Kick-off: rack and pinion linear slide module

Builders of gantry loaders keep asking us for a heavy horizontal axis that they can bolt down and fit with their own motor. We will offer one: a straight rack and pinion slide, complete with gearbox. Motor, drive, cable chain, limit switches and bellows are the buyer's. Plan for 200 a year.

What it must do
- Carry 400 kg, centred on the carriage, over a stroke of at least 1,900 mm.
- Reach 0.9 m/s, and push with 950 N when accelerating at 2 m/s².
- Sag no more than 0.3 mm further at midspan when the loaded carriage stands there.
- Lose no more than 0.2 mm at the carriage when the drive reverses.
- Stop the loaded carriage at either end from 0.35 m/s without damage.

What it must fit
- Length up to 3,800 mm. Width up to 400 mm anywhere, motor included. Height up to 480 mm without the motor; there is free headroom above.
- Mass up to 360 kg, for the installers' hoist.
- Each end stands on a column with six M12 bolts: two lines 290 mm apart, three bolts to a line at 100 mm. Column spacing follows our drawing, within 5 mm.
- The buyer's servo: 130 mm frame, 110 mm pilot, four M8 on a 145 mm circle, 22 mm shaft, 2 kW at 2,500 rpm.
- Tooling bolts to the carriage with M8 screws on three lines 110 mm apart.
- Leave fixing points for bellows, a cable chain and switch dogs.

Where it works
Indoors, dry, with some dust. Greasing by hand once a week is acceptable.

Who makes it
We are a steel fabrication and machining shop. Our longest milling table takes 2,440 mm, and 200 a year pays for no dies or patterns.

# The design

**1. What the axis has to withstand**
I allow 33 kg for carriage and gearbox, so 433 kg moves besides the buyer's motor. Accelerating it takes 433 × 2 = 866 N; with 84 N for the motor and seal drag that makes the 950 N asked. I size the drive for 1.5 times that, 1,425 N. The beam carries 433 × 9.81 = 4.25 kN. An end stop sees 433 × 0.35² / 2 = 27 J.

**2. A closed steel tube, sized by sag**
The beam is a 250 × 200 × 10 hollow section in S355, 3,400 long, with its feet centred 3,141 mm apart. Its second moment of area is about 50 × 10⁶ mm⁴ after the seats are cut. Sag is 4,250 × 3,141³ / (48 × 210,000 × 50 × 10⁶) = 0.26 mm.
- The same section in aluminium would sag three times as far.
- A 200 × 150 × 10 steel tube would sag about 0.6 mm, and is too narrow for rack and pinion to fit between the guide blocks.

**3. Upright gearbox, rack between the rails**
- With the gearbox lying across the beam, pinion hub, shaft shoulder and gearbox take 60 + 13 + 138 = 211 mm. A motor of about 200 mm then breaks the 400 mm width.
- With the rack on the tube's side, the 130 mm motor would reach 125 + 26 + 40 + 65 = 256 mm from the centre line. With 175 mm for the foot on the other side, that makes 431 mm.

So the rack lies on top with its teeth sideways, and gearbox and motor stand up into the free headroom. The pitch line is 32 mm off centre. The resulting 950 × 0.032 = 30 N m of yaw is small for blocks spread over 320 mm.

**4. Ground seats with shoulders**
Rails and rack lie in three grooves, 30 wide and 2 deep. One wall of each is a datum shoulder, with a relief at its foot for the grinding wheel's corner. The grooves leave 8 mm of wall, one diameter of M8 thread. It strips at about π × 8 × 8 × 0.75 × 305 MPa = 46 kN; a screw at 30 N m pulls about 20 kN.

**5. One beam from two lengths**
A 3,400 mm tube doesn't fit the 2,440 mm table. I split it into 1,000 and 2,400, rough mill the seats in each, and butt weld them. The splice lies 700 mm from midspan and between screw holes. All seats are ground after the last weld, in one holding, so the splice leaves no step. This needs a grinder with just over 3 m of travel, ours or a subcontractor's, and a small upright wheel, because the tall end plate stands 18 mm behind the grooves.

**6. Guides**
Two size 30 profile rails, 3,000 long and 180 apart, carry six ball blocks. Evenly shared, the load gives each block 4.25 / 6 = 0.7 kN, far below its rating of about 39 kN, so load alone would allow less. Size 30 takes M8 screws, as the rack does. The third pair of blocks halves the carriage's unsupported length from 320 to 160 mm. The left rail, beside the rack, is the master.

**7. Pinion, gearbox and motor**
- The rack is helical, module 3, with a 10 mm transverse pitch. A pinion of 25 teeth moves 250 mm a turn. At 0.9 m/s it turns at 216 rpm; through 10:1 the motor runs at 2,160 rpm. With 20 teeth it would need 2,700, above the motor's 2,500.
- The pinion needs 950 × 0.0398 = 38 N m, or 57 with margin. The gearbox is rated at 120.
- The motor gives 7.6 N m and needs about 4, or 6 with margin. A 5:1 gearbox would leave nothing over.
- The teeth hang 61 mm below the lower output bearing's pressure centre, and the two pressure centres are 33 mm apart. The lower one therefore takes about 2.9 times the tooth force: 4.7 kN at 57 N m, with the helix's tilt. The gearbox has taper rollers there, with a dynamic rating of 53 kN.
- The key sees 57 / 0.016 = 3.6 kN, about 40 MPa on its flank.

**8. Setting the mesh**
The gearbox sits on a plate that slides across the carriage, guided by two pins in slots. Two jack screws in a fixed bar push it toward the rack; four M8 screws clamp it. Shims would mean backing the plate off at every trial. The plate can back out 6.7 mm and the teeth need 6.5 to part, so the drive lifts out with the bar in place.

**9. Carriage**
A steel plate, 256 × 460 × 20, has a 98 mm window through which the pinion passes beside the rack. Three lands underneath bear on the master rail's blocks; the other three blocks find their own place.

**10. End stops**
A striker under each end of the carriage meets a polyurethane buffer on a steel block. The buffer takes an estimated 40 J. If it crushes by 8 mm, the peak is 2 × 40 / 0.008 = 10 kN, so a hardened 8 mm dowel backs the two M10 screws of each block and striker. The rear striker lies crosswise, because only 36 mm remains behind the window.

**11. Room for the buyer's cables**
The module has no cables. Nine M5 holes along the beam's right side take chain tray and dogs; six on the carriage take brackets. Bellows fix to the tall end plate, the carriage's ends and three screws on the beam.

**Making**
- Tube: sawn, rough milled, welded, stress relieved, ground, tapped, painted.
- Feet, end cap, tall end plate: laser cut S235. The tall plate's 7 mm holes are drilled, being small for its thickness.
- Carriage: laser blank, milled underneath, ground on top.
- Gearbox plate, adjuster bar, stop blocks, strikers: milled S235.
- End washer: turned C45.
- Bought: rails and blocks, three 1,000 mm racks with pinion, gearbox, motor flange, buffers, dowels, key, screws, washers and nuts.

**Assembly**
1. Weld the two tube lengths in a jig that lines up the seats; add end plates and feet. Straighten, relieve, grind and tap. Chips leave through a vent above each foot's window.
2. Pin and screw on the stop blocks; paint.
3. Clamp the racks to their shoulder with a gauge rack across each joint. Screw, ream and dowel. The dowels have pull threads, as nothing can reach them from inside the tube.
4. Clamp and screw the rails; slide on the blocks.
5. Fit strikers to the carriage, push its lands against the master's blocks, and screw it down.
6. Build gearbox, plate and pinion as one group, lower it through the window and push it into mesh.
7. Fit the bar. Set 0.03 mm backlash at the tightest place of the stroke, then clamp.
8. Fit motor flange, buffers and bellows screws; grease.

For service, the end blocks are greased from the carriage's ends and the middle ones from the side.

**Check against the brief**
- Payload 400 kg: met; if two blocks bore it all, each would take 2.1 kN of about 39.
- Stroke 1,900 mm: met, 2,110 between buffers.
- Speed 0.9 m/s: met, 1.04 at 2,500 rpm.
- Thrust 950 N: met; the drive is sized for 1.5 times that.
- Sag 0.3 mm: not shown. It is about 0.28 with a full wall: 0.26 in bending, and 0.02 from shear and a motor of 10 kg. A wall 10% thin, as hot-finished tube may have, makes it 0.31, so the order must ask for at least 9.5 mm. The beam's own weight adds a steady 0.1.
- Lost motion 0.2 mm: to be tested. The gearbox's 8 arcmin gives 0.09; the mesh gives up to an estimated 0.065 at its loosest place; together 0.16. Play of 0.016 mm at the pinion's key would use up the rest, so the key must fit tight.
- End stop from 0.35 m/s: to be tested, 27 J, plus what the motor's mass and rotor add, against an estimated 40. A motor that still pushes with 1.9 kN adds 15 J over 8 mm, which makes 42: missed in that case, so the stronger stops called for below must cover it too.
- Size: met, 3,416 × 350 × 428 mm of 3,800 × 400 × 480.
- Mass 360 kg: met. My first estimate was 280 kg; worked from the sizes it is about 320, of which the tube is 218.
- Columns, servo, tooling and fixing points: met, with M12 slots at 290 × 100, pilot 110, M8 on 145, bore 22, M8 lines 110 apart and the holes of section 11. The foot slots allow 6 mm each way along the beam.
- Weekly greasing: to be tested, with dust on the open rack; the blocks have wipers.
- Our shop: met for dies and patterns (none) and for the table (2,400 of 2,440 mm). Who grinds the 3 m seats must be settled before release.

A weak spot that I don't accept:
- At 0.9 m/s the carriage holds 175 J, far more than a buffer takes. With the stroke centred, 105 mm remains at each end. Slowing to 0.35 m/s there takes 3.3 m/s², about 1.4 kN, so the buyer's limit switches must act right at the stroke's ends. If one fails, the loaded carriage could break a stop, so the model below can't be released until its end stops take the whole 175 J, plus the share of motor and rotor and the work of a motor that still pushes, within those 105 mm. A stop from full speed is missed. The motor's steady 7.6 N m alone pushes with 7.6 × 10 / 0.0398 = 1.9 kN, which adds about 95 J over 50 mm, and its peak torque adds more. Still to be worked out, from the peak torque and rotor inertia of the buyer's motor, are a damper's stroke and force, and whether blocks, strikers, dowels and screws hold that force.

Weak spots that I accept:
- Rails and rack run open until bellows are fitted, and the rack is greased by hand.
- The feet's undersides stay as rolled, so the axis is levelled with shims.

design.py (build123d, millimetres) builds the pieces and their assembly, and ends with product, the parts list, where each made piece names the folder of its shop programs. Its other words: bodies: what moves as one, the first standing still; joins: how the copies of a body hold; joints: a tree, each at 0 in the pose drawn; stops: copies that meet at the end of a range; couples: gears, screws, belts and cables; order: each copy with the way it comes from, and how far; show: about six seconds of the product at work; stands: false if it is held, hung or bolted down; mounted: what a wall, door or bench holds; carries: the load of its use; yearly: how many are made in a year; spec: the ratings, loads, sizes and flows of such a product; tools: tool points with their payload; unit: two parts of one bought reducer or screw; tolerances: datums, sizes and fits that matter, by piece. Part 1 of 2:

FILE: design.py
"""Heavy rack and pinion linear slide on a welded tube beam, sold with its gearbox and without a motor."""
from math import acos, cos, degrees, pi, radians, sin, tan

from build123d import *


# ISO 4762 cap screws by thread size
THREAD_PITCH = {3: 0.5, 5: 0.8, 6: 1, 8: 1.25, 10: 1.5}
HEAD_D = {5: 8.5, 6: 10, 8: 13, 10: 16}
SOCKET_AF = {5: 4, 6: 5, 8: 6, 10: 8}
CLEARANCE_D = {3: 3.4, 5: 5.5, 6: 6.6, 8: 9, 10: 11}
COUNTERBORE_D = {5: 10, 6: 11, 8: 14, 10: 18}
COUNTERBORE_DEPTH = {5: 6, 6: 7, 8: 9, 10: 11}
EDGE_BREAK = 0.5
PIN_TIGHT = 0.02  # holes that hold an m6 dowel are reamed so much under size

# Beam: hollow section 250 x 200
BEAM_W, BEAM_H, BEAM_R, TUBE_L = 250, 200, 20, 3400
WALL = 10  # leaves one diameter of thread under the seats
NEAR_TUBE_L = 1000  # the shop has no gantry mill, and its longest table takes 2440: two lengths are rough milled, butt welded and dressed flush
CAP_T = 6
TALL_T, TALL_H = 10, 260
BEAM_L = CAP_T + TUBE_L + TALL_T
SPLICE_Y = CAP_T + NEAR_TUBE_L
NEAR_SPAN, FAR_SPAN = (CAP_T, SPLICE_Y), (SPLICE_Y, CAP_T + TUBE_L)
FOOT_W, FOOT_L, FOOT_T, FOOT_R = 350, 275, 15, 2  # levelled with shims on site; the undersides stay as rolled
FOOT_SLOT_W, FOOT_SLOT_L, FOOT_SLOT_SPAN, FOOT_SLOT_PITCH = 14, 24, 290, 100  # for M12 anchor bolts
FOOT_WINDOW_W, FOOT_WINDOW_L, FOOT_WINDOW_R, VENT_D = 160, 180, 20, 25  # under the tube: the way out for hot air, chips and coolant
BEAM_TOP = FOOT_T + BEAM_H
SEAT_W, SEAT_DEPTH, SEAT_RUNOUT = 30, 2, 8  # grooves for rails and rack; one wall of each is its datum shoulder
RELIEF_W, RELIEF_DEPTH, RELIEF_R = 3.5, 0.5, 1.5  # at the foot of each shoulder, for the wheel's corner
SEAT_Z = BEAM_TOP - SEAT_DEPTH

# Tapped holes along the right side, for the buyer's home and limit dogs and the chain's tray; the one on top stays empty, as the pinion passes over it
DOG_M, TOP_HOLE_Y, TRAY_DROP, TRAY_LAST_Y, TRAY_PITCH = 5, 3050, 38, 3245, 330
TRAY_HOLES = 9

# Fixing points in rows of three, for the buyer's bellows
BELLOWS_M, BELLOWS_PITCH = 5, 95
BELLOWS_Y, BELLOWS_PROUD = 366, 6
BELLOWS_HOLE_D, BELLOWS_HOLE_DROP = 7, 8
BELLOWS_THREAD, BELLOWS_DRILL = 6, 8
BELLOWS_SHORT_THREAD, BELLOWS_SHORT_DRILL = 4.5, 5.8  # the middle hole in the carriage's rear end stops short of a striker screw's counterbore

# Profile rail HGR30
TRACK_Y, TRACK_L, RAIL_X = 380, 3000, 90
TRACK_MID = TRACK_Y + TRACK_L / 2
RAIL_W, RAIL_H, RAIL_M, RAIL_PITCH, RAIL_HOLES, RAIL_SINK = 28, 26, 8, 80, 38, 12
RAIL_DATUM_X = RAIL_X - RAIL_W / 2  # both rails bear inward; the left one, beside the rack, is the master
RAIL_WAIST_W, RAIL_FOOT_H, RAIL_WAIST_Z, RAIL_HEAD_Z, RAIL_TOP_W = 20, 7, (10, 15), (19, 22.5), 21

# Guide block HGH30CA
BLOCK_W, BLOCK_H, BLOCK_LIFT, BLOCK_BODY_L, BLOCK_L = 60, 45, 6, 70, 97.4
BLOCK_M, BLOCK_HOLES, BLOCK_PITCH, BLOCK_CAP_T, BLOCK_CAP_INSET = 8, 40, 160, 10.5, 0.5
BLOCK_THREAD, BLOCK_PLAY, BLOCK_CAP_PLAY = 10, 0.03, 0.5
BLOCK_SEAL_T = (BLOCK_L - BLOCK_BODY_L) / 2 - BLOCK_CAP_T
BLOCK_EDGE_H, BLOCK_RELIEF = 8.5, 0.5
WIPER_M, WIPER_HEAD_D, WIPER_HEAD_H, WIPER_SCREW_SPAN, WIPER_SCREW_Z = 3, 5.7, 1.7, 44, 22
WIPER_SCREW_L, WIPER_THREAD, NIPPLE_M, NIPPLE_THREAD = 20, 8, 6, 12
NIPPLE_Z, NIPPLE_L, NIPPLE_AF, NIPPLE_HEX_L, NIPPLE_NECK_D, NIPPLE_BALL_D = 35, 12, 8, 4, 4.5, 6.5  # head to DIN 71412
ELBOW_W, ELBOW_L, ELBOW_Z, ELBOW_REACH = 9, 13, 9, 14  # the middle blocks are greased from the side

# Catalogue helical rack, right hand, in butted sections, and its pinion, left hand; both hardened and ground to quality 6
MODULE, TOOTH_PITCH, PRESSURE_ANGLE = 3, 10, 20
HELIX = degrees(acos(pi * MODULE / TOOTH_PITCH))
LEAN = tan(radians(HELIX))
RACK_W, RACK_H, RACK_L, RACK_BACK_X = 29, 29, 1000, -58
RACK_SECTIONS = TRACK_L // RACK_L
RACK_END_GAP, RACK_ROOT_FILLET = 0.1, 0.6
RACK_LINE = RACK_W - MODULE
RACK_M, RACK_HOLE_X, RACK_PITCH = 8, 10, 125
RACK_HOLES = RACK_L // RACK_PITCH
RACK_DOWEL_D, RACK_DOWEL_L, RACK_DOWEL_END, RACK_DOWEL_SUNK = 8, 32, 35, WALL - SEAT_DEPTH
PULL_M, PULL_THREAD = 5, 8  # ISO 8735: the dowels can't be driven out from inside the closed beam
RACK_SCREW_X = RACK_BACK_X + RACK_HOLE_X
PINION_TEETH, PINION_FACE, PINION_L, PINION_HUB_D, BACKLASH = 25, 29, 60, 55, 0.06
PINION_RECESS_D, PINION_RECESS, HUB_FILLET, ROOT_FILLET = 46, 7.5, 2, 1
PINION_R = PINION_TEETH * TOOTH_PITCH / (2 * pi)
END_WASHER_D, END_WASHER_T = 44, 7
END_M, END_SCREW_L, END_HEAD_D, END_SOCKET_AF, END_SOCKET = 10, 25, 22.4, 6, 4.4  # ISO 10642
KEY_W, KEY_H, KEY_L, KEY_SEAT, KEY_WAY, KEY_START = 10, 8, 40, 5, 3.3, 4  # DIN 6885 A

# Carriage; its holes are measured from the middle of its front edge
CARRIAGE_W, CARRIAGE_L, CARRIAGE_T, CARRIAGE_Y = 256, 460, 20, 890
CARRIAGE_Z = SEAT_Z + BLOCK_H
CARRIAGE_TOP = CARRIAGE_Z + CARRIAGE_T
LOAD_M, LOAD_X, LOAD_ROWS, LOAD_REAR_ROW = 8, 110, (15, 140, 215, 290), 415
BRACKET_M, BRACKET_X, BRACKET_PITCH = 5, 122, 205
DRIVE_X, DRIVE_Y = RACK_BACK_X + RACK_LINE + PINION_R, 375
WINDOW_D, WINDOW_X = 98, 11  # the pinion goes down through it beside the rack
LAND_W, LAND_L, LAND_H = 12, 50, 3  # datum shoulders underneath for the master rail's blocks; the other three find their own place
BLOCK_DATUM_X = BLOCK_W / 2 - RAIL_X

# Gearbox plate and mesh adjuster
PLATE_W, PLATE_L, PLATE_T = 175, 120, 12
PLATE_M, PLATE_SLOT_L, PLATE_SLOT_SPAN, PLATE_SLOT_PITCH = 8, 22, 142, 84
WASHER_BORE, WASHER_D, WASHER_T = 8.4, 16, 1.6  # ISO 7089 M8
SPRING_WASHER_BORE, SPRING_WASHER_D, SPRING_WASHER_T = 8.1, 12.7, 2  # DIN 7980 M8
GUIDE_PIN_D, GUIDE_SLOT_W, GUIDE_SLOT_L = 6, 6.1, 20
GUIDE_PIN_L = 20
PLATE_BORE, PLATE_RECESS = 90, 5
BAR_W, BAR_L, BAR_H, BAR_X, BAR_Y = 16, 90, 12, 110, 379  # leaves the plate room to back the pinion out of mesh
BAR_M, BAR_SCREW_PITCH, JACK_M, JACK_L, JACK_PITCH = 5, 74, 6, 30, 46
NUT_AF, NUT_T = 10, 3  # ISO 4035 M6

# Stops, buffers and strikers
STOP_W, STOP_L, STOP_H, STOP_X, STOP_CORNER = 30, 60, 42, 21, 2
STOP_M, STOP_PITCH = 10, 30
STOP_SINK = COUNTERBORE_DEPTH[STOP_M]
STOP_YS = (547, BEAM_L - 193)
SHEAR_PIN_D, SHEAR_PIN_L, SHEAR_PIN_ROOM = 8, 20, 0.5  # a dowel between the screws of each stop and striker takes the blow
SHEAR_PIN_SUNK = SHEAR_PIN_L / 2
STRIKER_H = 32
BUFFER_D, BUFFER_L, BUFFER_BORE, BUFFER_R, BUFFER_Z = 30, 20, 11, 5, 26
BUFFER_M = 6
BUFFER_PLATE_D, BUFFER_PLATE_T = 28, 3
BUFFER_REACH = STOP_L / 2 + BUFFER_PLATE_T + BUFFER_L
TRAVEL = (STOP_YS[0] + BUFFER_REACH - CARRIAGE_Y, STOP_YS[1] - BUFFER_REACH - CARRIAGE_Y - CARRIAGE_L)

# Planetary gearbox, frame 120; heights are measured from its mounting face
GEARBOX_Z = CARRIAGE_TOP + PLATE_T
CASE_D, RING_Z, INPUT_Z, MOTOR_FLANGE_Z, GEARBOX_H = 114, 31, 72, 104, 138
FLANGE_W, FLANGE_CORNER_D, FLANGE_T, FLANGE_PCD, FLANGE_M, FLANGE_SPOT_D, FLANGE_SPOT = 116, 150, 15, 130, 8, 15, 4
PILOT_D, PILOT_L, NOSE_D, NOSE_L, FIT_PLAY = 110, 4, 85, 12, 0.03
MOTOR_W, MOTOR_CORNER_D, MOTOR_PCD, MOTOR_M, MOTOR_PILOT_D, MOTOR_RECESS, MOTOR_THROAT_D = 130, 162, 145, 8, 110, 22, 66  # for a 130 frame servo
MOTOR_THREAD, MOTOR_SHAFT_D, MOTOR_SHAFT_L = 18, 22, 58
POCKET_CORNERS, POCKET_R, POCKET_DEPTH = ((61.5, 12), (61.5, 45), (45, 40)), 2, 16
ACCESS_D, ACCESS_OFFSET, ACCESS_Z, ACCESS_PLUG_D, ACCESS_PLUG_T, ACCESS_PLUG_L = 11, 15, 115, 15, 1, 6
ADAPTER_M, ADAPTER_PCD, ADAPTER_THREAD = 6, 88, 12
SHAFT_D, SHAFT_L, SHOULDER_Z, SHAFT_THREAD = 32, 65, -13, 22  # k6; it reaches past the middle of the mesh
# Output: two 32008 taper roller bearings, back to back. A tooth force acts 2.9 times on the lower one: 4.7 kN at 57 N m and 10 kN at 120 N m, against C 53 and C0 71 kN.
TAPER_BORE, TAPER_D, TAPER_W, CUP_W, RACE_D, RACE_ANGLE, CONE_RIB_DS, ROLLER_L = 40, 68, 19, 14.5, 64, 14, (54, 46), 12.5
TAPER_ZS, CUP_SHOULDER_D, CONE_COLLAR_D = (-3, 38), 61, 50  # the cones' backs; a circlip picked for its thickness sets the preload
BEARING_BORE, BEARING_D, BEARING_W, BEARING_LANDS, BALL_D, BALLS = 35, 62, 14, (43, 54), 8, 11  # input: 6007
BEARING_Z, BEARING_SHOULDER_D, SHAFT_COLLAR_D = 84, 56, 41
CIRCLIP_T, CIRCLIP_SLOT, CIRCLIP_GROOVE, CIRCLIP_W = 1.5, 1.7, 1, 4
OUTPUT_CLIP_Z = TAPER_ZS[0] - CIRCLIP_T  # the output circlip bears on its groove's lower wall; the groove's spare width lies inside the cone
OIL_SEAL_W, OIL_SEAL_WALL = 7, 2
SPIGOT_D, SPIGOT_L, REGISTER_D = 92, 2, 74
TIE_M, TIE_PCD, TIE_L, TIE_Z = 5, 102, 70, 91
GEAR_MODULE, SUN_TEETH, PLANET_TEETH, PLANETS, GEAR_SHIFT, GEAR_PLAY = 0.8, 12, 48, 3, 0.3, 0.04
RING_TEETH = SUN_TEETH + 2 * PLANET_TEETH
RATIO = 1 + RING_TEETH / SUN_TEETH
ORBIT_R = GEAR_MODULE * (SUN_TEETH + PLANET_TEETH) / 2
GEAR_Z, GEAR_FACE, THRUST_T, THRUST_D = 50, 18, 1, 20
PLANET_PIN_D, NEEDLE_D, PLANET_END_PLAY = 12, 16, 0.4
CARRIER_D, CARRIER_Z, CARRIER_TOP, CARRIER_EYE_D, PLANET_ROOM_D = 76, 39, 75, 20, 43
HUB_Z, HUB_NECK_D, HUB_SLEEVE_D, HUB_SLIT = 77, 14, 26, 1.5
COLLAR_D, COLLAR_H, COLLAR_M, COLLAR_SCREW_Y, COLLAR_SEAT, COLLAR_SCREW_L = 52, 13, 6, 17.5, 6, 16  # clamp for the motor's shaft, its screw

ON_FLOOR = (Align.CENTER, Align.CENTER, Align.MIN)
HANGING = (Align.CENTER, Align.CENTER, Align.MAX)


def row(middle, pitch, count):
    return [middle + pitch * (k - (count - 1) / 2) for k in range(count)]


def grid(xs, ys):
    return [(x, y) for x in xs for y in ys]


def polar(r, angle):
    return r * cos(radians(angle)), r * sin(radians(angle))


def bolt_circle(d, start=45, count=4):
    return [polar(d / 2, start + k * 360 / count) for k in range(count)]


# Hole patterns of the beam, from the middle of its plain end
RAIL_XS = (-RAIL_X, RAIL_X)
SEATS = ((-RAIL_DATUM_X, -1), (RACK_BACK_X, 1), (RAIL_DATUM_X, 1))  # each shoulder, and the way that it faces
RACK_YS = [TRACK_Y + k * RACK_L for k in range(RACK_SECTIONS)]
RACK_HOLE_YS = row(RACK_L / 2, RACK_PITCH, RACK_HOLES)
RACK_DOWEL_YS = (RACK_DOWEL_END, RACK_L - RACK_DOWEL_END)
BELLOWS_XS = row(0, BELLOWS_PITCH, 3)
RAIL_HOLE_YS = row(0, RAIL_PITCH, RAIL_HOLES)
RAIL_SCREWS = grid(RAIL_XS, [TRACK_MID + y for y in RAIL_HOLE_YS])
RACK_SCREWS = [(RACK_SCREW_X, start + y) for start in RACK_YS for y in RACK_HOLE_YS]
RACK_DOWELS = [(RACK_SCREW_X, start + y) for start in RACK_YS for y in RACK_DOWEL_YS]
STOPS = grid([STOP_X], STOP_YS)
STOP_SCREWS = [(x, y) for x, middle in STOPS for y in row(middle, STOP_PITCH, 2)]
BELLOWS_SCREWS = grid(BELLOWS_XS, [BELLOWS_Y])
TOP_HOLE = [(STOP_X, TOP_HOLE_Y)]
TRAY_SCREWS = [(BEAM_W / 2, TRAY_LAST_Y - k * TRAY_PITCH) for k in range(TRAY_HOLES)]
FEET = grid([0], (FOOT_L / 2, BEAM_L - FOOT_L / 2))
FOOT_SLOTS = grid(row(0, FOOT_SLOT_SPAN, 2), row(0, FOOT_SLOT_PITCH, 3))

# Hole patterns of the carriage and its fittings
BLOCK_YS = row(LOAD_ROWS[2], BLOCK_PITCH, 3)
BLOCKS = grid(RAIL_XS, BLOCK_YS)
LANDS = grid([BLOCK_DATUM_X + LAND_W / 2], BLOCK_YS)
BLOCK_TAPS = grid(row(0, BLOCK_HOLES, 2), row(0, BLOCK_HOLES, 2))
WIPER_HOLES = grid(row(0, WIPER_SCREW_SPAN, 2), [WIPER_SCREW_Z])
BLOCK_SCREWS = sorted((x + dx, y + dy) for x, y in BLOCKS for dx, dy in BLOCK_TAPS)
LOAD_HOLES = grid(row(0, LOAD_X, 3), LOAD_ROWS) + [(-LOAD_X, LOAD_REAR_ROW)]
BRACKET_HOLES = grid((-BRACKET_X, BRACKET_X), row(CARRIAGE_L / 2, BRACKET_PITCH, 3))
BELLOWS_HOLES = [(x, y, *((BELLOWS_SHORT_THREAD, BELLOWS_SHORT_DRILL) if (x, y) == (0, CARRIAGE_L) else (BELLOWS_THREAD, BELLOWS_DRILL))) for x, y in grid(BELLOWS_XS, (0, CARRIAGE_L))]
STOP_HOLES = grid([0], row(0, STOP_PITCH, 2))
STRIKER_YS = (STOP_L / 2, CARRIAGE_L - STOP_W / 2)
STRIKERS = grid([STOP_X], STRIKER_YS)
STRIKER_SCREWS = grid([STOP_X], row(STRIKER_YS[0], STOP_PITCH, 2)) + grid(row(STOP_X, STOP_PITCH, 2), [STRIKER_YS[1]])
PLATE_SLOTS = grid(row(0, PLATE_SLOT_SPAN, 2), row(0, PLATE_SLOT_PITCH, 2))
GUIDE_SLOTS = grid(row(0, PLATE_SLOT_SPAN, 2), [0])
PLATE_SCREWS = [(DRIVE_X + x, DRIVE_Y + y) for x, y in PLATE_SLOTS]
GUIDE_PINS = [(DRIVE_X + x, DRIVE_Y + y) for x, y in GUIDE_SLOTS]
BAR_HOLES = grid([0], row(0, BAR_SCREW_PITCH, 2))
BAR_SCREWS = [(BAR_X + x, BAR_Y + y) for x, y in BAR_HOLES]
JACK_YS = row(0, JACK_PITCH, 2)
PLANET_PINS = bolt_circle(2 * ORBIT_R, 0, PLANETS)


def at_height(points, z):
    return [(x, y, z) for x, y in points]


def within(points, span):
    return [(x, y) for x, y in points if span[0] < y < span[1]]


def gear_outline(module, teeth, shift=0.0, thinned=0.0, helix=0.0, addendum=1.0, dedendum=1.25):
    """Involute teeth in the transverse plane, the first one on +X."""
    slant = cos(radians(helix))
    slope = tan(radians(PRESSURE_ANGLE)) / slant
    pitch_r = module * teeth / (2 * slant)
    base_r = pitch_r / (1 + slope**2) ** 0.5
    tip_r, root_r = pitch_r + module * (addendum + shift), pitch_r - module * (dedendum - shift)
    start_r = max(base_r, root_r)

    def involute(r):
        return tan(acos(base_r / r)) - acos(base_r / r)

    half = (pi * module / (2 * slant) + 2 * shift * module * slope - thinned) / (2 * pitch_r) + involute(pitch_r)
    flank = [(r, degrees(half - involute(r))) for r in (start_r + (tip_r - start_r) * (k / 5) ** 1.5 for k in range(6))]
    foot, crest, step = flank[0][1], flank[-1][1], 360 / teeth
    edges = []
    for angle in (k * step for k in range(teeth)):
        for side in (-1, 1):
            edges.append(Edge.make_spline([Vector(polar(r, angle + side * a)) for r, a in flank]))
            if root_r < start_r:
                edges.append(Edge.make_line(polar(root_r, angle + side * foot), polar(start_r, angle + side * foot)))
        edges.append(Edge.make_three_point_arc(*(polar(tip_r, angle + a) for a in (-crest, 0, crest))))
        edges.append(Edge.make_three_point_arc(*(polar(root_r, angle + a) for a in (foot, step / 2, step - foot))))
    return Face(Wire.combine(edges)[0])


def rail_section(play=0.0):
    half = [(RAIL_W / 2, 0), (RAIL_W / 2, RAIL_FOOT_H), *((RAIL_WAIST_W / 2, z) for z in RAIL_WAIST_Z), *((RAIL_W / 2, z) for z in RAIL_HEAD_Z), (RAIL_TOP_W / 2, RAIL_H)]
    with BuildSketch(Plane.XZ) as section:
        Polygon(*half, *((-x, z) for x, z in reversed(half)), align=None)
        if play:
            offset(amount=play, kind=Kind.INTERSECTION)
        else:
            chamfer(section.vertices().group_by(Axis.Y)[0], EDGE_BREAK)
    return section.sketch


def stepped(*steps):
    """Half section of a round piece from (diameter, from, to) steps."""
    with BuildSketch(Plane.XZ) as section:
        for d, low, high in steps:
            with Locations((0, low)):
                Rectangle(d / 2, high - low, align=Align.MIN)
    return section.sketch


def plain_ring(bore, d, height):
    with BuildPart() as ring:
        Cylinder(d / 2, height, align=ON_FLOOR)
        Hole(bore / 2)
    return ring.part


def cap_screw(m, length):
    with BuildPart() as screw:
        revolve(stepped((m, -length, 0), (HEAD_D[m], 0, m)), Axis.Z)
        rims = screw.edges().filter_by(GeomType.CIRCLE).sort_by(Axis.Z)
        chamfer([rims[0], rims[-1]], 0.6)
        with BuildSketch(Plane.XY.offset(m)):
            RegularPolygon(SOCKET_AF[m] / 2, 6, major_radius=False)
        extrude(amount=-0.55 * m, mode=Mode.SUBTRACT)
    return screw.part


# ---------------------------------------------------------------- beam weldment
def beam_tube(span):
    """One length of the beam. Origin: top face, centre line, at the outside of the end cap."""
    with BuildPart() as tube:
        with BuildSketch(Plane.XZ.offset(-span[0])):
            with Locations((0, -BEAM_H / 2)):
                RectangleRounded(BEAM_W, BEAM_H, BEAM_R)
                RectangleRounded(BEAM_W - 2 * WALL, BEAM_H - 2 * WALL, BEAM_R - WALL, mode=Mode.SUBTRACT)
        extrude(amount=span[0] - span[1])
        with BuildSketch():
            with Locations([(x + way * SEAT_W / 2, TRACK_MID) for x, way in SEATS]):
                RectangleRounded(SEAT_W, TRACK_L + 2 * SEAT_RUNOUT, SEAT_RUNOUT)
        extrude(amount=-SEAT_DEPTH, mode=Mode.SUBTRACT)
        with BuildSketch():
            with Locations([(x + way * RELIEF_W / 2, TRACK_MID) for x, way in SEATS]):
                RectangleRounded(RELIEF_W, TRACK_L, RELIEF_R)
        extrude(amount=-SEAT_DEPTH - RELIEF_DEPTH, mode=Mode.SUBTRACT)
        for points, d in ((RAIL_SCREWS, RAIL_M), (RACK_SCREWS, RACK_M), (RACK_DOWELS, RACK_DOWEL_D - PIN_TIGHT), (STOP_SCREWS, STOP_M), (STOPS, SHEAR_PIN_D),
                          (BELLOWS_SCREWS, BELLOWS_M), (TOP_HOLE, DOG_M)):
            if holes := within(points, span):
                with Locations(holes):
                    Hole(d / 2, WALL + 1)
        with Locations([Location((x, y, -TRAY_DROP), (0, 90, 0)) for x, y in within(TRAY_SCREWS, span)]):
            Hole(DOG_M / 2, WALL + 1)
        with Locations(at_height(within(FEET, span), -BEAM_H)):
            Hole(VENT_D / 2, WALL + 1)
    return tube.part


def make_near_beam_tube():
    return beam_tube(NEAR_SPAN)


def make_far_beam_tube():
    return beam_tube(FAR_SPAN)


def make_foot_plate():
    with BuildPart() as foot:
        with BuildSketch():
            RectangleRounded(FOOT_W, FOOT_L, FOOT_R)
            RectangleRounded(FOOT_WINDOW_W, FOOT_WINDOW_L, FOOT_WINDOW_R, mode=Mode.SUBTRACT)
            with Locations(FOOT_SLOTS):
                SlotOverall(FOOT_SLOT_L, FOOT_SLOT_W, rotation=90, mode=Mode.SUBTRACT)
        extrude(amount=FOOT_T)
    return foot.part


def make_end_cap():
    with BuildPart() as cap:
        with BuildSketch():
            RectangleRounded(BEAM_W, BEAM_H, BEAM_R)
        extrude(amount=CAP_T)
    return cap.part


def make_tall_end_plate():
    with BuildPart() as plate:
        with BuildSketch():
            RectangleRounded(BEAM_W, TALL_H, BEAM_R)
        extrude(amount=TALL_T)
        with Locations(grid(BELLOWS_XS, [TALL_H / 2 - BELLOWS_HOLE_DROP])):
            Hole(BELLOWS_HOLE_D / 2)
    return plate.part


# ---------------------------------------------------------------- linear guides
def make_profile_rail():
    with BuildPart() as rail:
        extrude(rail_section(), TRACK_L / 2, both=True)
        with Locations(at_height(grid([0], RAIL_HOLE_YS), RAIL_H)):
            CounterBoreHole(CLEARANCE_D[RAIL_M] / 2, COUNTERBORE_D[RAIL_M] / 2, RAIL_SINK, RAIL_H)
    return rail.part


def make_guide_block():
    """Origin: on the rail's seat."""
    with BuildPart() as block:
        with BuildSketch(Plane.XZ) as section:
            with Locations((0, BLOCK_H)):
                Rectangle(BLOCK_W - 2 * BLOCK_RELIEF, BLOCK_H - BLOCK_LIFT, align=(Align.CENTER, Align.MAX))
                Rectangle(BLOCK_W, BLOCK_EDGE_H, align=(Align.CENTER, Align.MAX))
            levels = section.vertices().group_by(Axis.Y)
            chamfer(levels[0] + levels[-1], 2 * EDGE_BREAK)
        extrude(amount=BLOCK_BODY_L / 2, both=True)
        extrude(rail_section(BLOCK_PLAY), BLOCK_BODY_L, both=True, mode=Mode.SUBTRACT)
        with Locations(at_height(BLOCK_TAPS, BLOCK_H)):
            Hole(BLOCK_M / 2, BLOCK_THREAD + THREAD_PITCH[BLOCK_M])
        with Locations(*(Plane.XZ.offset(y) for y in row(0, BLOCK_BODY_L, 2))):
            with Locations(WIPER_HOLES):
                Hole(WIPER_M / 2, WIPER_THREAD)
    return block.part


def block_end_section(inset, nipple_hole):
    with BuildSketch(Plane.XZ) as section:
        with Locations((0, BLOCK_LIFT)):
            Rectangle(BLOCK_W - 2 * inset, BLOCK_H - BLOCK_LIFT - 2 * inset, align=(Align.CENTER, Align.MIN))
        chamfer(section.vertices().group_by(Axis.Y)[-1], 4 * EDGE_BREAK)
        with Locations(WIPER_HOLES):
            Circle(CLEARANCE_D[WIPER_M] / 2, mode=Mode.SUBTRACT)
        with Locations((0, NIPPLE_Z)):
            Circle(nipple_hole / 2, mode=Mode.SUBTRACT)
    return section.sketch


def make_block_return_cap():
    with BuildPart() as cap:
        extrude(block_end_section(BLOCK_CAP_INSET, NIPPLE_M), BLOCK_CAP_T)
        extrude(rail_section(BLOCK_CAP_PLAY), BLOCK_CAP_T, both=True, mode=Mode.SUBTRACT)
    return cap.part


def make_block_wiper():
    with BuildPart() as wiper:
        extrude(block_end_section(2 * BLOCK_CAP_INSET, CLEARANCE_D[NIPPLE_M]), BLOCK_SEAL_T)
        extrude(rail_section(BLOCK_PLAY), BLOCK_SEAL_T, both=True, mode=Mode.SUBTRACT)  # the lip that presses on the rail is drawn just clear
    return wiper.part


def make_wiper_screw():
    with BuildPart() as screw:
        revolve(stepped((WIPER_M, -WIPER_SCREW_L, 0), (WIPER_HEAD_D, 0, WIPER_HEAD_H)), Axis.Z)
        fillet(screw.edges().sort_by(Axis.Z)[-1], 2 * EDGE_BREAK)
        with BuildSketch(Plane.XY.offset(EDGE_BREAK)):
            RegularPolygon(WIPER_M / 3, 6, major_radius=False)
        extrude(amount=WIPER_HEAD_H, mode=Mode.SUBTRACT)
    return screw.part


def make_grease_nipple():  # both kinds are drawn without their bore and ball
    with BuildPart() as nipple:
        with BuildSketch():
            RegularPolygon(NIPPLE_AF / 2, 6, major_radius=False)
        extrude(amount=NIPPLE_HEX_L)
        revolve(stepped((NIPPLE_M, -NIPPLE_THREAD, 0), (NIPPLE_NECK_D, 0, NIPPLE_L), (NIPPLE_BALL_D, NIPPLE_L - NIPPLE_HEX_L, NIPPLE_L)), Axis.Z)
        fillet(nipple.edges().sort_by(Axis.Z)[-1], NIPPLE_HEX_L / 2)
    return nipple.part


def make_angled_grease_nipple():
    """Its head points to +X."""
    with BuildPart() as nipple:
        Box(ELBOW_W, ELBOW_W, ELBOW_L, align=ON_FLOOR)
        Cylinder(NIPPLE_M / 2, NIPPLE_THREAD, align=HANGING)
        for d, length in ((NIPPLE_NECK_D, ELBOW_REACH), (NIPPLE_BALL_D, NIPPLE_HEX_L)):
            with BuildSketch(Plane.YZ.offset(ELBOW_REACH)):
                with Locations((0, ELBOW_Z)):
                    Circle(d / 2)
            extrude(amount=-length)
        fillet(nipple.edges().sort_by(Axis.X)[-1], NIPPLE_HEX_L / 2)
    return nipple.part


# ---------------------------------------------------------------- rack and pinion
def make_rack():
    """Origin: lower back corner of the near end. The teeth point to +X; both ends run along a tooth gap."""
    lean, flank = RACK_H * LEAN, tan(radians(PRESSURE_ANGLE)) / cos(radians(HELIX))
    near, far = RACK_END_GAP, RACK_L - RACK_END_GAP
    gap = [(x, TOOTH_PITCH / 4 + x * flank) for x in (1.25 * MODULE, -1.25 * MODULE)]
    with BuildSketch() as tooth_gap:
        Polygon(*gap, *((x, -y) for x, y in reversed(gap)), align=None)
        fillet(tooth_gap.vertices().group_by(Axis.X)[0], RACK_ROOT_FILLET)
    with BuildPart() as rack:
        with BuildSketch(Plane.YZ):
            Polygon((near, 0), (far, 0), (far + lean, RACK_H), (near + lean, RACK_H), align=None)
        extrude(amount=RACK_W)
        chamfer(rack.edges().filter_by(Axis.Y).group_by(Axis.X)[0], EDGE_BREAK)
        with BuildSketch():
            with Locations([(RACK_LINE, y) for y in range(0, RACK_L + 1, TOOTH_PITCH)]):
                add(tooth_gap.sketch)
        extrude(amount=2 * RACK_H, dir=(0, sin(radians(HELIX)), cos(radians(HELIX))), mode=Mode.SUBTRACT)
        with Locations([(RACK_HOLE_X, y, RACK_H) for y in RACK_HOLE_YS]):
            CounterBoreHole(CLEARANCE_D[RACK_M] / 2, COUNTERBORE_D[RACK_M] / 2, COUNTERBORE_DEPTH[RACK_M], RACK_H)
        with Locations([(RACK_HOLE_X, y, RACK_H) for y in RACK_DOWEL_YS]):
            Hole(RACK_DOWEL_D / 2, RACK_H)
    return rack.part


def make_pinion():
    """The hub bears on the shoulder of the gearbox shaft; washer and screw lie in the recess."""
    with BuildSketch() as teeth:
        add(gear_outline(MODULE, PINION_TEETH, thinned=BACKLASH, helix=HELIX))
        fillet(teeth.vertices().sort_by_distance((0, 0, 0))[: 2 * PINION_TEETH], ROOT_FILLET)
    with BuildPart() as pinion:
        add(Solid.extrude_linear_with_rotation(teeth.face(), (0, 0, 0), (0, 0, PINION_FACE), -degrees(PINION_FACE * LEAN / PINION_R)))
        with Locations((0, 0, PINION_FACE)):
            Cylinder(PINION_HUB_D / 2, PINION_L - PINION_FACE, align=ON_FLOOR)
        fillet(pinion.edges().filter_by(lambda edge: edge.is_closed).sort_by(Axis.Z)[0], HUB_FILLET)
        revolve(stepped((PINION_RECESS_D, 0, PINION_RECESS), (SHAFT_D, 0, PINION_L)), Axis.Z, mode=Mode.SUBTRACT)
        fillet(pinion.edges().filter_by(lambda edge: edge.is_closed).group_by(Axis.Z)[1].sort_by(SortBy.LENGTH)[-1], ROOT_FILLET)
        rims = pinion.edges().filter_by(GeomType.CIRCLE).filter_by(lambda edge: edge.is_closed).group_by(Axis.Z)
        chamfer(rims[0] + rims[-1], 2 * EDGE_BREAK)
        with BuildSketch(Plane.XY.offset(PINION_RECESS)):
            Rectangle(SHAFT_D / 2 + KEY_WAY, KEY_W, align=(Align.MIN, Align.CENTER))
        extrude(amount=PINION_L, mode=Mode.SUBTRACT)
    return pinion.part


def make_end_washer():
    with BuildPart() as washer:
        Cylinder(END_WASHER_D / 2, END_WASHER_T, align=ON_FLOOR)
        chamfer(washer.edges().group_by(Axis.Z)[-1], EDGE_BREAK)
        with Locations((0, 0, END_WASHER_T)):
            CounterSinkHole(CLEARANCE_D[END_M] / 2, END_HEAD_D / 2, counter_sink_angle=90)
    return washer.part


def key_outline():
    with BuildSketch(Plane.YZ.offset(SHAFT_D / 2 - KEY_SEAT)) as outline:
        with Locations((0, KEY_START + KEY_L / 2 - SHAFT_L)):
            SlotOverall(KEY_L, KEY_W, rotation=90)
    return outline.sketch


def make_parallel_key():
    with BuildPart() as key:
        extrude(key_outline(), KEY_H)
    return key.part


# ---------------------------------------------------------------- carriage
def make_carriage_plate():
    """Origin: underside, middle of the front edge."""
    with BuildPart() as plate:
        Box(CARRIAGE_W, CARRIAGE_L, CARRIAGE_T, align=(Align.CENTER, Align.MIN, Align.MIN))
        with Locations((WINDOW_X, DRIVE_Y)):
            Hole(WINDOW_D / 2)
        chamfer(plate.edges().group_by(Axis.Z)[-1], EDGE_BREAK)
        with Locations(LANDS):
            Box(LAND_W, LAND_L, LAND_H, align=HANGING)
        with Locations(STRIKERS):
            Hole(SHEAR_PIN_D / 2, SHEAR_PIN_L - SHEAR_PIN_SUNK + SHEAR_PIN_ROOM)
        for points, m in ((BLOCK_SCREWS, BLOCK_M), (STRIKER_SCREWS, STOP_M)):
            with Locations(at_height(points, CARRIAGE_T)):
                CounterBoreHole(CLEARANCE_D[m] / 2, COUNTERBORE_D[m] / 2, COUNTERBORE_DEPTH[m])
        for points, d in ((LOAD_HOLES, LOAD_M), (BRACKET_HOLES, BRACKET_M), (PLATE_SCREWS, PLATE_M), (BAR_SCREWS, BAR_M), (GUIDE_PINS, GUIDE_PIN_D - PIN_TIGHT)):
            with Locations(points):
                Hole(d / 2)
        for x, y, thread_depth, drill_depth in BELLOWS_HOLES:
            with Locations(Location((x, y, CARRIAGE_T / 2), (90, 0, 0))):
                Hole(BELLOWS_M / 2, thread_depth)
                Hole((BELLOWS_M - THREAD_PITCH[BELLOWS_M]) / 2, drill_depth)
    return plate.part


def make_gearbox_plate():
    with BuildPart() as plate:
        Box(PLATE_W, PLATE_L, PLATE_T, align=ON_FLOOR)
        with Locations((0, 0, PLATE_T)):
            CounterBoreHole(PLATE_BORE / 2, PILOT_D / 2, PLATE_RECESS)  # takes the 110 pilot of a frame 120 gearbox
        chamfer(plate.edges().group_by(Axis.Z)[-1], EDGE_BREAK)
        with Locations(bolt_circle(FLANGE_PCD)):
            Hole(FLANGE_M / 2)
        with BuildSketch():
            with Locations(PLATE_SLOTS):
                SlotOverall(PLATE_SLOT_L, CLEARANCE_D[PLATE_M])
            with Locations(GUIDE_SLOTS):
                SlotOverall(GUIDE_SLOT_L, GUIDE_SLOT_W)
        extrude(amount=PLATE_T, mode=Mode.SUBTRACT)
    return plate.part


def make_adjuster_bar():
    with BuildPart() as bar:
        Box(BAR_W, BAR_L, BAR_H, align=ON_FLOOR)
        chamfer(bar.edges().group_by(Axis.Z)[-1], EDGE_BREAK)
        with Locations(at_height(BAR_HOLES, BAR_H)):
            CounterBoreHole(CLEARANCE_D[BAR_M] / 2, COUNTERBORE_D[BAR_M] / 2, COUNTERBORE_DEPTH[BAR_M])
        with Locations(Plane.YZ):
            with Locations(grid(JACK_YS, [BAR_H / 2])):
                Hole(JACK_M / 2)
    return bar.part


# ---------------------------------------------------------------- end stops
def stop_outline():
    with BuildSketch() as outline:
        RectangleRounded(STOP_W, STOP_L, STOP_CORNER)
    return outline.sketch


def make_stop_block():
    """The buffer sits on its +Y end."""
    with BuildPart() as block:
        extrude(stop_outline(), STOP_H)
        chamfer(block.edges().group_by(Axis.Z)[-1], 2 * EDGE_BREAK)
        with Locations(at_height(STOP_HOLES, STOP_H)):
            CounterBoreHole(CLEARANCE_D[STOP_M] / 2, COUNTERBORE_D[STOP_M] / 2, STOP_SINK)
        with Locations(Plane.XZ.offset(-STOP_L / 2)):
            with Locations((0, BUFFER_Z)):
                Hole(BUFFER_M / 2, (STOP_L - STOP_PITCH) / 2)
        Hole((SHEAR_PIN_D - PIN_TIGHT) / 2, SHEAR_PIN_SUNK)
    return block.part


def make_striker():
    with BuildPart() as striker:
        extrude(stop_outline(), STRIKER_H)
        chamfer(striker.edges().group_by(Axis.Z)[0], 2 * EDGE_BREAK)
        with Locations(STOP_HOLES):
            Hole(STOP_M / 2)
        with Locations((0, 0, STRIKER_H)):
            Hole((SHEAR_PIN_D - PIN_TIGHT) / 2, SHEAR_PIN_SUNK)
    return striker.part


def make_buffer():
    with BuildPart() as buffer:
        Cylinder(BUFFER_D / 2, BUFFER_L, align=ON_FLOOR)
        fillet(buffer.edges().sort_by(Axis.Z)[-1], BUFFER_R)
        Hole(BUFFER_BORE / 2)
    return buffer.part


def make_buffer_plate():
    return plain_ring(CLEARANCE_D[BUFFER_M], BUFFER_PLATE_D, BUFFER_PLATE_T)


# ---------------------------------------------------------------- planetary gearbox; origin in its mounting face
def square_flange(width, corner_d, z):
    with BuildSketch(Plane.XY.offset(z)) as flange:
        Rectangle(width, width)
        Circle(corner_d / 2, mode=Mode.INTERSECT)
    return flange.sketch


def make_output_housing():
    low, high = TAPER_ZS[0] + TAPER_W, TAPER_ZS[1] - TAPER_W
    with BuildPart() as housing:
        extrude(square_flange(FLANGE_W, FLANGE_CORNER_D, 0), FLANGE_T)
        chamfer(housing.edges().group_by(Axis.Z)[-1], EDGE_BREAK)
        revolve(stepped((PILOT_D - FIT_PLAY, -PILOT_L, 0), (CASE_D, 0, RING_Z), (SPIGOT_D, RING_Z, TAPER_ZS[1])), Axis.Z)
        chamfer(housing.edges().sort_by(Axis.Z)[0], EDGE_BREAK)
        Cylinder(NOSE_D / 2, NOSE_L, align=HANGING)
        chamfer(housing.edges().sort_by(Axis.Z)[0], EDGE_BREAK)
        revolve(stepped((TAPER_D, -NOSE_L, low), (CUP_SHOULDER_D, low, high), (TAPER_D, high, TAPER_ZS[1])), Axis.Z, mode=Mode.SUBTRACT)
        with Locations(at_height(bolt_circle(FLANGE_PCD), FLANGE_T)):
            CounterBoreHole(CLEARANCE_D[FLANGE_M] / 2, FLANGE_SPOT_D / 2, FLANGE_SPOT)
        with Locations(at_height(bolt_circle(TIE_PCD, 0), RING_Z)):
            Hole(TIE_M / 2, ADAPTER_THREAD)
    return housing.part


def make_ring_gear():
    gaps = gear_outline(GEAR_MODULE, RING_TEETH, -GEAR_SHIFT, -GEAR_PLAY, addendum=1.25, dedendum=0.9)
    with BuildPart() as ring:
        revolve(stepped((CASE_D, RING_Z, INPUT_Z)), Axis.Z)
        chamfer(ring.edges().filter_by(GeomType.CIRCLE), EDGE_BREAK)
        revolve(stepped((SPIGOT_D, RING_Z, GEAR_Z - SPIGOT_L), (SPIGOT_D, INPUT_Z - SPIGOT_L - EDGE_BREAK, INPUT_Z)), Axis.Z, mode=Mode.SUBTRACT)
        with Locations(bolt_circle(TIE_PCD, 0)):
            Hole(CLEARANCE_D[TIE_M] / 2)
        extrude(gaps, INPUT_Z, dir=(0, 0, 1), mode=Mode.SUBTRACT)
    return ring.part


def make_input_housing():
    seat, clip = BEARING_Z, BEARING_Z + BEARING_W
    with BuildPart() as housing:
        revolve(stepped((SPIGOT_D, INPUT_Z - SPIGOT_L, INPUT_Z), (CASE_D, INPUT_Z, MOTOR_FLANGE_Z)), Axis.Z)
        revolve(stepped((CARRIER_D + 2 * SPIGOT_L, INPUT_Z - SPIGOT_L, HUB_Z), (BEARING_SHOULDER_D, HUB_Z, seat), (BEARING_D, seat, MOTOR_FLANGE_Z),
                        (BEARING_D + 2 * CIRCLIP_GROOVE, clip, clip + CIRCLIP_SLOT), (REGISTER_D, MOTOR_FLANGE_Z - SPIGOT_L - EDGE_BREAK, MOTOR_FLANGE_Z)), Axis.Z, mode=Mode.SUBTRACT)
        with Locations(at_height(bolt_circle(TIE_PCD, 0), MOTOR_FLANGE_Z)):
            CounterBoreHole(CLEARANCE_D[TIE_M] / 2, COUNTERBORE_D[TIE_M] / 2, MOTOR_FLANGE_Z - TIE_Z)
        with Locations(at_height(bolt_circle(ADAPTER_PCD), MOTOR_FLANGE_Z)):
            Hole(ADAPTER_M / 2, ADAPTER_THREAD)
    return housing.part


def make_motor_flange():
    floor = GEARBOX_H - MOTOR_RECESS
    with BuildSketch() as pockets:
        Polygon(*POCKET_CORNERS, align=None)
        fillet(pockets.vertices(), POCKET_R)
        mirror(about=Plane.XZ)
    with BuildPart() as flange:
        extrude(square_flange(MOTOR_W, MOTOR_CORNER_D, MOTOR_FLANGE_Z), GEARBOX_H - MOTOR_FLANGE_Z)
        with Locations((0, 0, GEARBOX_H)):
            CounterBoreHole(MOTOR_THROAT_D / 2, MOTOR_PILOT_D / 2, MOTOR_RECESS)
        levels = flange.edges().group_by(Axis.Z)
        chamfer(levels[0].filter_by(lambda edge: not edge.is_closed) + levels[-1], EDGE_BREAK)
        with BuildSketch(Plane.XY.offset(MOTOR_FLANGE_Z)):
            Circle((REGISTER_D - FIT_PLAY) / 2)
            Circle(MOTOR_THROAT_D / 2, mode=Mode.SUBTRACT)
        extrude(amount=-SPIGOT_L)
        chamfer(flange.edges().group_by(Axis.Z)[0], EDGE_BREAK)
        with BuildSketch(Plane.XY.offset(GEARBOX_H)):
            with PolarLocations(0, 4):
                add(pockets.sketch)
        extrude(amount=POCKET_DEPTH, dir=(0, 0, -1), mode=Mode.SUBTRACT)
        with Locations(at_height(bolt_circle(MOTOR_PCD), GEARBOX_H)):
            Hole(MOTOR_M / 2, MOTOR_THREAD)
        with Locations(at_height(bolt_circle(ADAPTER_PCD), floor)):
            CounterBoreHole(CLEARANCE_D[ADAPTER_M] / 2, COUNTERBORE_D[ADAPTER_M] / 2, COUNTERBORE_DEPTH[ADAPTER_M])
        for side in (-1, 1):  # ways for the key to the clamp screw
            with BuildSketch(Plane.YZ):
                with Locations((-side * ACCESS_OFFSET, ACCESS_Z)):
                    Circle(ACCESS_D / 2)
            extrude(amount=side * MOTOR_W, mode=Mode.SUBTRACT)
    return flange.part


def make_access_plug():
    with BuildPart() as plug:
        revolve(stepped((ACCESS_D, -ACCESS_PLUG_L, 0), (ACCESS_PLUG_D, 0, ACCESS_PLUG_T)), Axis.Z)
        chamfer(plug.edges().filter_by(GeomType.CIRCLE).sort_by(Axis.Z)[-1], EDGE_BREAK)
    return plug.part


def make_output_shaft():
    """The planet carrier is one with the shaft."""
    with BuildPart() as shaft:
        revolve(stepped((SHAFT_D, -SHAFT_L, SHOULDER_Z), (TAPER_BORE, SHOULDER_Z, OUTPUT_CLIP_Z), (TAPER_BORE - 2 * CIRCLIP_GROOVE, SHOULDER_Z, CARRIER_Z),
                        (TAPER_BORE, OUTPUT_CLIP_Z + CIRCLIP_SLOT, CARRIER_Z), (CONE_COLLAR_D, TAPER_ZS[1], CARRIER_Z), (CARRIER_D, CARRIER_Z, CARRIER_TOP)), Axis.Z)
        chamfer(shaft.edges().filter_by(GeomType.CIRCLE).sort_by(Axis.Z)[0], 2 * EDGE_BREAK)
        with BuildSketch(Plane.XY.offset(GEAR_Z - THRUST_T)):
            with Locations(PLANET_PINS):
                Circle(PLANET_ROOM_D / 2)
        extrude(amount=GEAR_FACE + 2 * THRUST_T, mode=Mode.SUBTRACT)
        with Locations((0, 0, CARRIER_TOP)):
            Hole(CARRIER_EYE_D / 2, CARRIER_TOP - GEAR_Z + THRUST_T)
        with Locations(at_height(PLANET_PINS, CARRIER_TOP)):
            Hole(PLANET_PIN_D / 2, CARRIER_TOP - CARRIER_Z - SPIGOT_L)
        with Locations((0, 0, -SHAFT_L)):
            Hole(END_M / 2, SHAFT_THREAD)
        extrude(key_outline(), KEY_H, mode=Mode.SUBTRACT)
    return shaft.part


def make_planet_gear():
    with BuildPart() as gear:
        extrude(gear_outline(GEAR_MODULE, PLANET_TEETH, -GEAR_SHIFT, GEAR_PLAY), (GEAR_FACE - PLANET_END_PLAY) / 2, both=True)
        Hole((NEEDLE_D + FIT_PLAY) / 2)
    return gear.part


def make_planet_pin():
    with BuildPart() as pin:
        Cylinder(PLANET_PIN_D / 2, CARRIER_TOP - CARRIER_Z - SPIGOT_L, align=HANGING)
        chamfer(pin.edges().filter_by(GeomType.CIRCLE), EDGE_BREAK)
    return pin.part


def make_needle_cage():
    return plain_ring(PLANET_PIN_D, NEEDLE_D, GEAR_FACE - PLANET_END_PLAY)


def make_thrust_washer():
    return plain_ring(PLANET_PIN_D, THRUST_D, THRUST_T)


def make_sun_shaft():
    """Sun gear below, slit hub for the motor's shaft above."""
    clip, top = BEARING_Z + BEARING_W, ACCESS_Z + COLLAR_H / 2
    with BuildPart() as shaft:
        revolve(stepped((HUB_NECK_D, GEAR_Z + GEAR_FACE + THRUST_T, HUB_Z), (SHAFT_COLLAR_D, HUB_Z, BEARING_Z), (BEARING_BORE, HUB_Z, clip),
                        (BEARING_BORE - 2 * CIRCLIP_GROOVE, clip, clip + CIRCLIP_SLOT), (BEARING_BORE, clip + CIRCLIP_SLOT, top - COLLAR_H), (HUB_SLEEVE_D, clip, top)), Axis.Z)
        with Locations((0, 0, GEARBOX_H)):
            Hole(MOTOR_SHAFT_D / 2, MOTOR_SHAFT_L)
        chamfer(shaft.edges().group_by(Axis.Z)[-1], EDGE_BREAK)
        with Locations((0, 0, top)):
            Box(HUB_SLIT, COLLAR_D, COLLAR_H, align=HANGING, mode=Mode.SUBTRACT)
        with BuildSketch(Plane.XY.offset(GEAR_Z)):
            add(gear_outline(GEAR_MODULE, SUN_TEETH, GEAR_SHIFT, GEAR_PLAY))
        extrude(amount=GEAR_FACE + THRUST_T)
    return shaft.part


def make_clamp_collar():
    with BuildPart() as collar:
        Cylinder(COLLAR_D / 2, COLLAR_H)
        chamfer(collar.edges().filter_by(GeomType.CIRCLE), EDGE_BREAK)
        Hole(HUB_SLEEVE_D / 2)
        Box(HUB_SLIT, COLLAR_D, COLLAR_H, align=(Align.CENTER, Align.MIN, Align.CENTER), mode=Mode.SUBTRACT)
        for d, start, way in ((COLLAR_M, 0, 1), (CLEARANCE_D[COLLAR_M], 0, -1), (COUNTERBORE_D[COLLAR_M], -COLLAR_SEAT, -1)):
            with BuildSketch(Plane.YZ.offset(start)):
                with Locations((COLLAR_SCREW_Y, 0)):
                    Circle(d / 2)
            extrude(amount=way * COLLAR_D, mode=Mode.SUBTRACT)
    return collar.part


def make_bearing_inner_ring():
    """6007 with its balls."""
    with BuildPart() as ring:
        add(plain_ring(BEARING_BORE, BEARING_LANDS[0], BEARING_W))
        with Locations((0, 0, BEARING_W / 2)):
            with PolarLocations(sum(BEARING_LANDS) / 4, BALLS):
                Sphere(BALL_D / 2)
    return ring.part


def make_bearing_outer_ring():
    """6007 with both its seals."""
    with BuildPart() as ring:
        add(plain_ring(BEARING_LANDS[0] + EDGE_BREAK, BEARING_D, BEARING_W))
        with Locations((0, 0, BEARING_W / 2)):
            Cylinder(BEARING_LANDS[1] / 2, BEARING_W - 2 * THRUST_T, mode=Mode.SUBTRACT)
            Torus(sum(BEARING_LANDS) / 4, BALL_D / 2 + FIT_PLAY, mode=Mode.SUBTRACT)
    return ring.part


def raceway(z):
    """Radius of a cup's race, z from the back of its cone."""
    return RACE_D / 2 - (z - TAPER_W + CUP_W) * tan(radians(RACE_ANGLE))


def make_taper_bearing_cone():
    """32008, its back on z = 0."""
    low, high = TAPER_W - CUP_W, TAPER_W - CUP_W + ROLLER_L
    with BuildPart() as cone:
        revolve(stepped((CONE_RIB_DS[0], 0, low), (CONE_RIB_DS[1], low, TAPER_W)), Axis.Z)
        with Locations((0, 0, low)):
            Cone(raceway(low) - FIT_PLAY, raceway(high) - FIT_PLAY, ROLLER_L, align=ON_FLOOR)
        Hole(TAPER_BORE / 2)
    return cone.part


def make_taper_bearing_cup():
    with BuildPart() as cup:
        with Locations((0, 0, TAPER_W)):
            Cylinder(TAPER_D / 2, CUP_W, align=HANGING)
            Cone(raceway(TAPER_W - CUP_W), raceway(TAPER_W), CUP_W, align=HANGING, mode=Mode.SUBTRACT)
    return cup.part


def circlip(bore):
    with BuildPart() as clip:
        add(plain_ring(bore, bore + 2 * CIRCLIP_W, CIRCLIP_T))
        Box(bore, CIRCLIP_W, CIRCLIP_T, align=(Align.MIN, Align.CENTER, Align.MIN), mode=Mode.SUBTRACT)
    return clip.part


def make_shaft_circlip():
    return circlip(BEARING_BORE - 2 * CIRCLIP_GROOVE)


def make_output_circlip():
    return circlip(TAPER_BORE - 2 * CIRCLIP_GROOVE)


def make_bore_circlip():
    return circlip(BEARING_D + 2 * CIRCLIP_GROOVE - 2 * CIRCLIP_W)

def make_lip_seal():
    with BuildPart() as seal:
        add(plain_ring(TAPER_BORE, TAPER_D, OIL_SEAL_W))
        with BuildSketch(Plane.XY.offset(OIL_SEAL_WALL)):
            Circle(TAPER_D / 2 - OIL_SEAL_WALL)
            Circle(TAPER_BORE / 2 + OIL_SEAL_WALL, mode=Mode.SUBTRACT)
        extrude(amount=OIL_SEAL_W, mode=Mode.SUBTRACT)
    return seal.part


# ---------------------------------------------------------------- fasteners
SCREWS = {  # thread and length, class 12.9; those of rails and rack get 30 N m, about 20 kN, where the wall strips at 46
    "Rail screw": (RAIL_M, 25), "Rack screw": (RACK_M, 30), "Block screw": (BLOCK_M, 20), "Plate screw": (PLATE_M, 30), "Gearbox screw, thread lock": (FLANGE_M, 20),
    "Stop screw": (STOP_M, 45), "Striker screw, thread lock": (STOP_M, 30), "Buffer screw, thread lock": (BUFFER_M, 10),
    "Bar screw": (BAR_M, 12), "Bellows screw, thread lock": (BELLOWS_M, 12), "Jack screw": (JACK_M, JACK_L), "Motor flange screw": (ADAPTER_M, 16),
}


def make_screw(name):
    return cap_screw(*SCREWS[name])


def make_tie_screw():
    return cap_screw(TIE_M, TIE_L)


def make_clamp_screw():
    return cap_screw(COLLAR_M, COLLAR_SCREW_L)


def make_pinion_screw():
    with BuildPart() as screw:
        Cylinder(END_M / 2, END_SCREW_L, align=HANGING)
        chamfer(screw.edges().sort_by(Axis.Z)[0], 2 * EDGE_BREAK)
        Cone(END_M / 2, END_HEAD_D / 2, (END_HEAD_D - END_M) / 2, align=HANGING)
        with BuildSketch():
            RegularPolygon(END_SOCKET_AF / 2, 6, major_radius=False)
        extrude(amount=-END_SOCKET, mode=Mode.SUBTRACT)
    return screw.part


def dowel(d, length):
    with BuildPart() as pin:
        Cylinder(d / 2, length, align=ON_FLOOR)
        chamfer(pin.edges().filter_by(GeomType.CIRCLE), d / 10)
    return pin.part


def make_rack_dowel():
    with BuildPart() as pin:
        add(dowel(RACK_DOWEL_D, RACK_DOWEL_L))
        with Locations((0, 0, RACK_DOWEL_L)):
            Hole(PULL_M / 2, PULL_THREAD)
    return pin.part


def make_guide_pin():
    return dowel(GUIDE_PIN_D, GUIDE_PIN_L)


def make_shear_pin():
    return dowel(SHEAR_PIN_D, SHEAR_PIN_L)


def make_plate_washer():
    return plain_ring(WASHER_BORE, WASHER_D, WASHER_T)


def make_spring_washer():
    """Pressed flat by its screw; free, it stands twice as high."""
    with BuildPart() as washer:
        add(plain_ring(SPRING_WASHER_BORE, SPRING_WASHER_D, SPRING_WASHER_T))
        Box(SPRING_WASHER_D, EDGE_BREAK, SPRING_WASHER_T, align=(Align.MIN, Align.CENTER, Align.MIN), mode=Mode.SUBTRACT)
    return washer.part


def make_lock_nut():
    with BuildPart() as nut:
        with BuildSketch():
            RegularPolygon(NUT_AF / 2, 6, major_radius=False)
        extrude(amount=NUT_T)
        Hole(JACK_M / 2)
    return nut.part


# ---------------------------------------------------------------- places
ON_CARRIAGE = Pos(0, CARRIAGE_Y, 0)
DRIVE_AT = (DRIVE_X, CARRIAGE_Y + DRIVE_Y, GEARBOX_Z)
GEARBOX = Pos(*DRIVE_AT)
PINION_Z = SHOULDER_Z - PINION_L
# A tooth of the pinion stands in a gap of the rack; sun and planets follow from that angle.
GAP_AHEAD = (TRACK_Y + (GEARBOX_Z + PINION_Z - SEAT_Z) * LEAN - DRIVE_AT[1]) % TOOTH_PITCH
OUTPUT_ANGLE = 180 - degrees(GAP_AHEAD / PINION_R)
OUTPUT = GEARBOX * Rot(0, 0, OUTPUT_ANGLE)
INPUT = GEARBOX * Rot(0, 0, RATIO * OUTPUT_ANGLE + 180 / SUN_TEETH)
PINION_END = OUTPUT * Pos(0, 0, PINION_Z + PINION_RECESS) * Rot(180, 0, 0)
TAPER_PLACES = [GEARBOX * Pos(0, 0, z) * Rot(turn, 0, 0) for z, turn in zip(TAPER_ZS, (0, 180))]
PLANET_RATIO = -RING_TEETH / PLANET_TEETH
PLANET_PLACES = [OUTPUT * Pos(x, y) for x, y in PLANET_PINS]
BLOCK_PLACES = [ON_CARRIAGE * Pos(x, y, SEAT_Z) for x, y in BLOCKS]
BLOCK_ENDS = [place * Rot(0, 0, turn) * Pos(0, -BLOCK_BODY_L / 2) for place in BLOCK_PLACES for turn in (0, 180)]
NIPPLE_PLACES = [place * Rot(0, 0, 180 if k % 3 else 0) * Pos(0, -BLOCK_L / 2, NIPPLE_Z) * Rot(90, 0, 0) for k, place in enumerate(BLOCK_PLACES)]
END_BLOCKS, MIDDLE_BLOCKS = (0, 2, 3, 5), (1, 4)
WIPER_SCREW_PLACES = [end * Pos(x, -BLOCK_CAP_T - BLOCK_SEAL_T, z) * Rot(90, 0, 0) for end in BLOCK_ENDS for x, z in WIPER_HOLES]
STOP_PLACES = [Pos(STOP_X, y, BEAM_TOP) * Rot(0, 0, turn) for y, turn in zip(STOP_YS, (0, 180))]
BUFFER_PLACES = [place * Pos(0, STOP_L / 2, BUFFER_Z) * Rot(-90, 0, 0) for place in STOP_PLACES]
JACK_PLACES = [ON_CARRIAGE * Pos(0, BAR_Y + y, CARRIAGE_TOP + BAR_H / 2) * Rot(0, 90, 0) for y in JACK_YS]


def spread(piece, points, z, frame=Location()):
    return [frame * Pos(x, y, z) * piece for x, y in points]


def each(piece, places, shift=Location()):
    return [place * shift * piece for place in places]


if __name__ == "__main__":
    striker, shear_pin = make_striker(), make_shear_pin()
    assembly = Compound(children=[
        Pos(0, 0, BEAM_TOP) * make_near_beam_tube(),  # Near beam tube-1
        Pos(0, 0, BEAM_TOP) * make_far_beam_tube(),  # Far beam tube-1
        Pos(0, CAP_T, FOOT_T + BEAM_H / 2) * Rot(90, 0, 0) * make_end_cap(),  # End cap-1
        Pos(0, BEAM_L, FOOT_T + TALL_H / 2) * Rot(90, 0, 0) * make_tall_end_plate(),  # Tall end plate-1
        *spread(make_foot_plate(), FEET, 0),  # Foot plate
        *spread(make_profile_rail(), grid(RAIL_XS, [TRACK_MID]), SEAT_Z),  # Profile rail
        *spread(make_screw("Rail screw"), RAIL_SCREWS, SEAT_Z + RAIL_H - RAIL_SINK),  # Rail screw
        *spread(make_rack(), grid([RACK_BACK_X], RACK_YS), SEAT_Z),  # Rack
        *spread(make_screw("Rack screw"), RACK_SCREWS, SEAT_Z + RACK_H - COUNTERBORE_DEPTH[RACK_M]),  # Rack screw
        *spread(make_rack_dowel(), RACK_DOWELS, SEAT_Z - RACK_DOWEL_SUNK),  # Rack dowel
        *spread(make_screw("Bellows screw, thread lock"), BELLOWS_SCREWS, BEAM_TOP + BELLOWS_PROUD),  # Bellows screw, thread lock
        *each(make_stop_block(), STOP_PLACES),  # Stop block
        *spread(shear_pin, STOPS, BEAM_TOP + SHEAR_PIN_SUNK - SHEAR_PIN_L),  # Shear pin
        *spread(make_screw("Stop screw"), STOP_SCREWS, BEAM_TOP + STOP_H - STOP_SINK),  # Stop screw
        *each(make_buffer_plate(), BUFFER_PLACES),  # Buffer plate
        *each(make_buffer(), BUFFER_PLACES, Pos(0, 0, BUFFER_PLATE_T)),  # Buffer
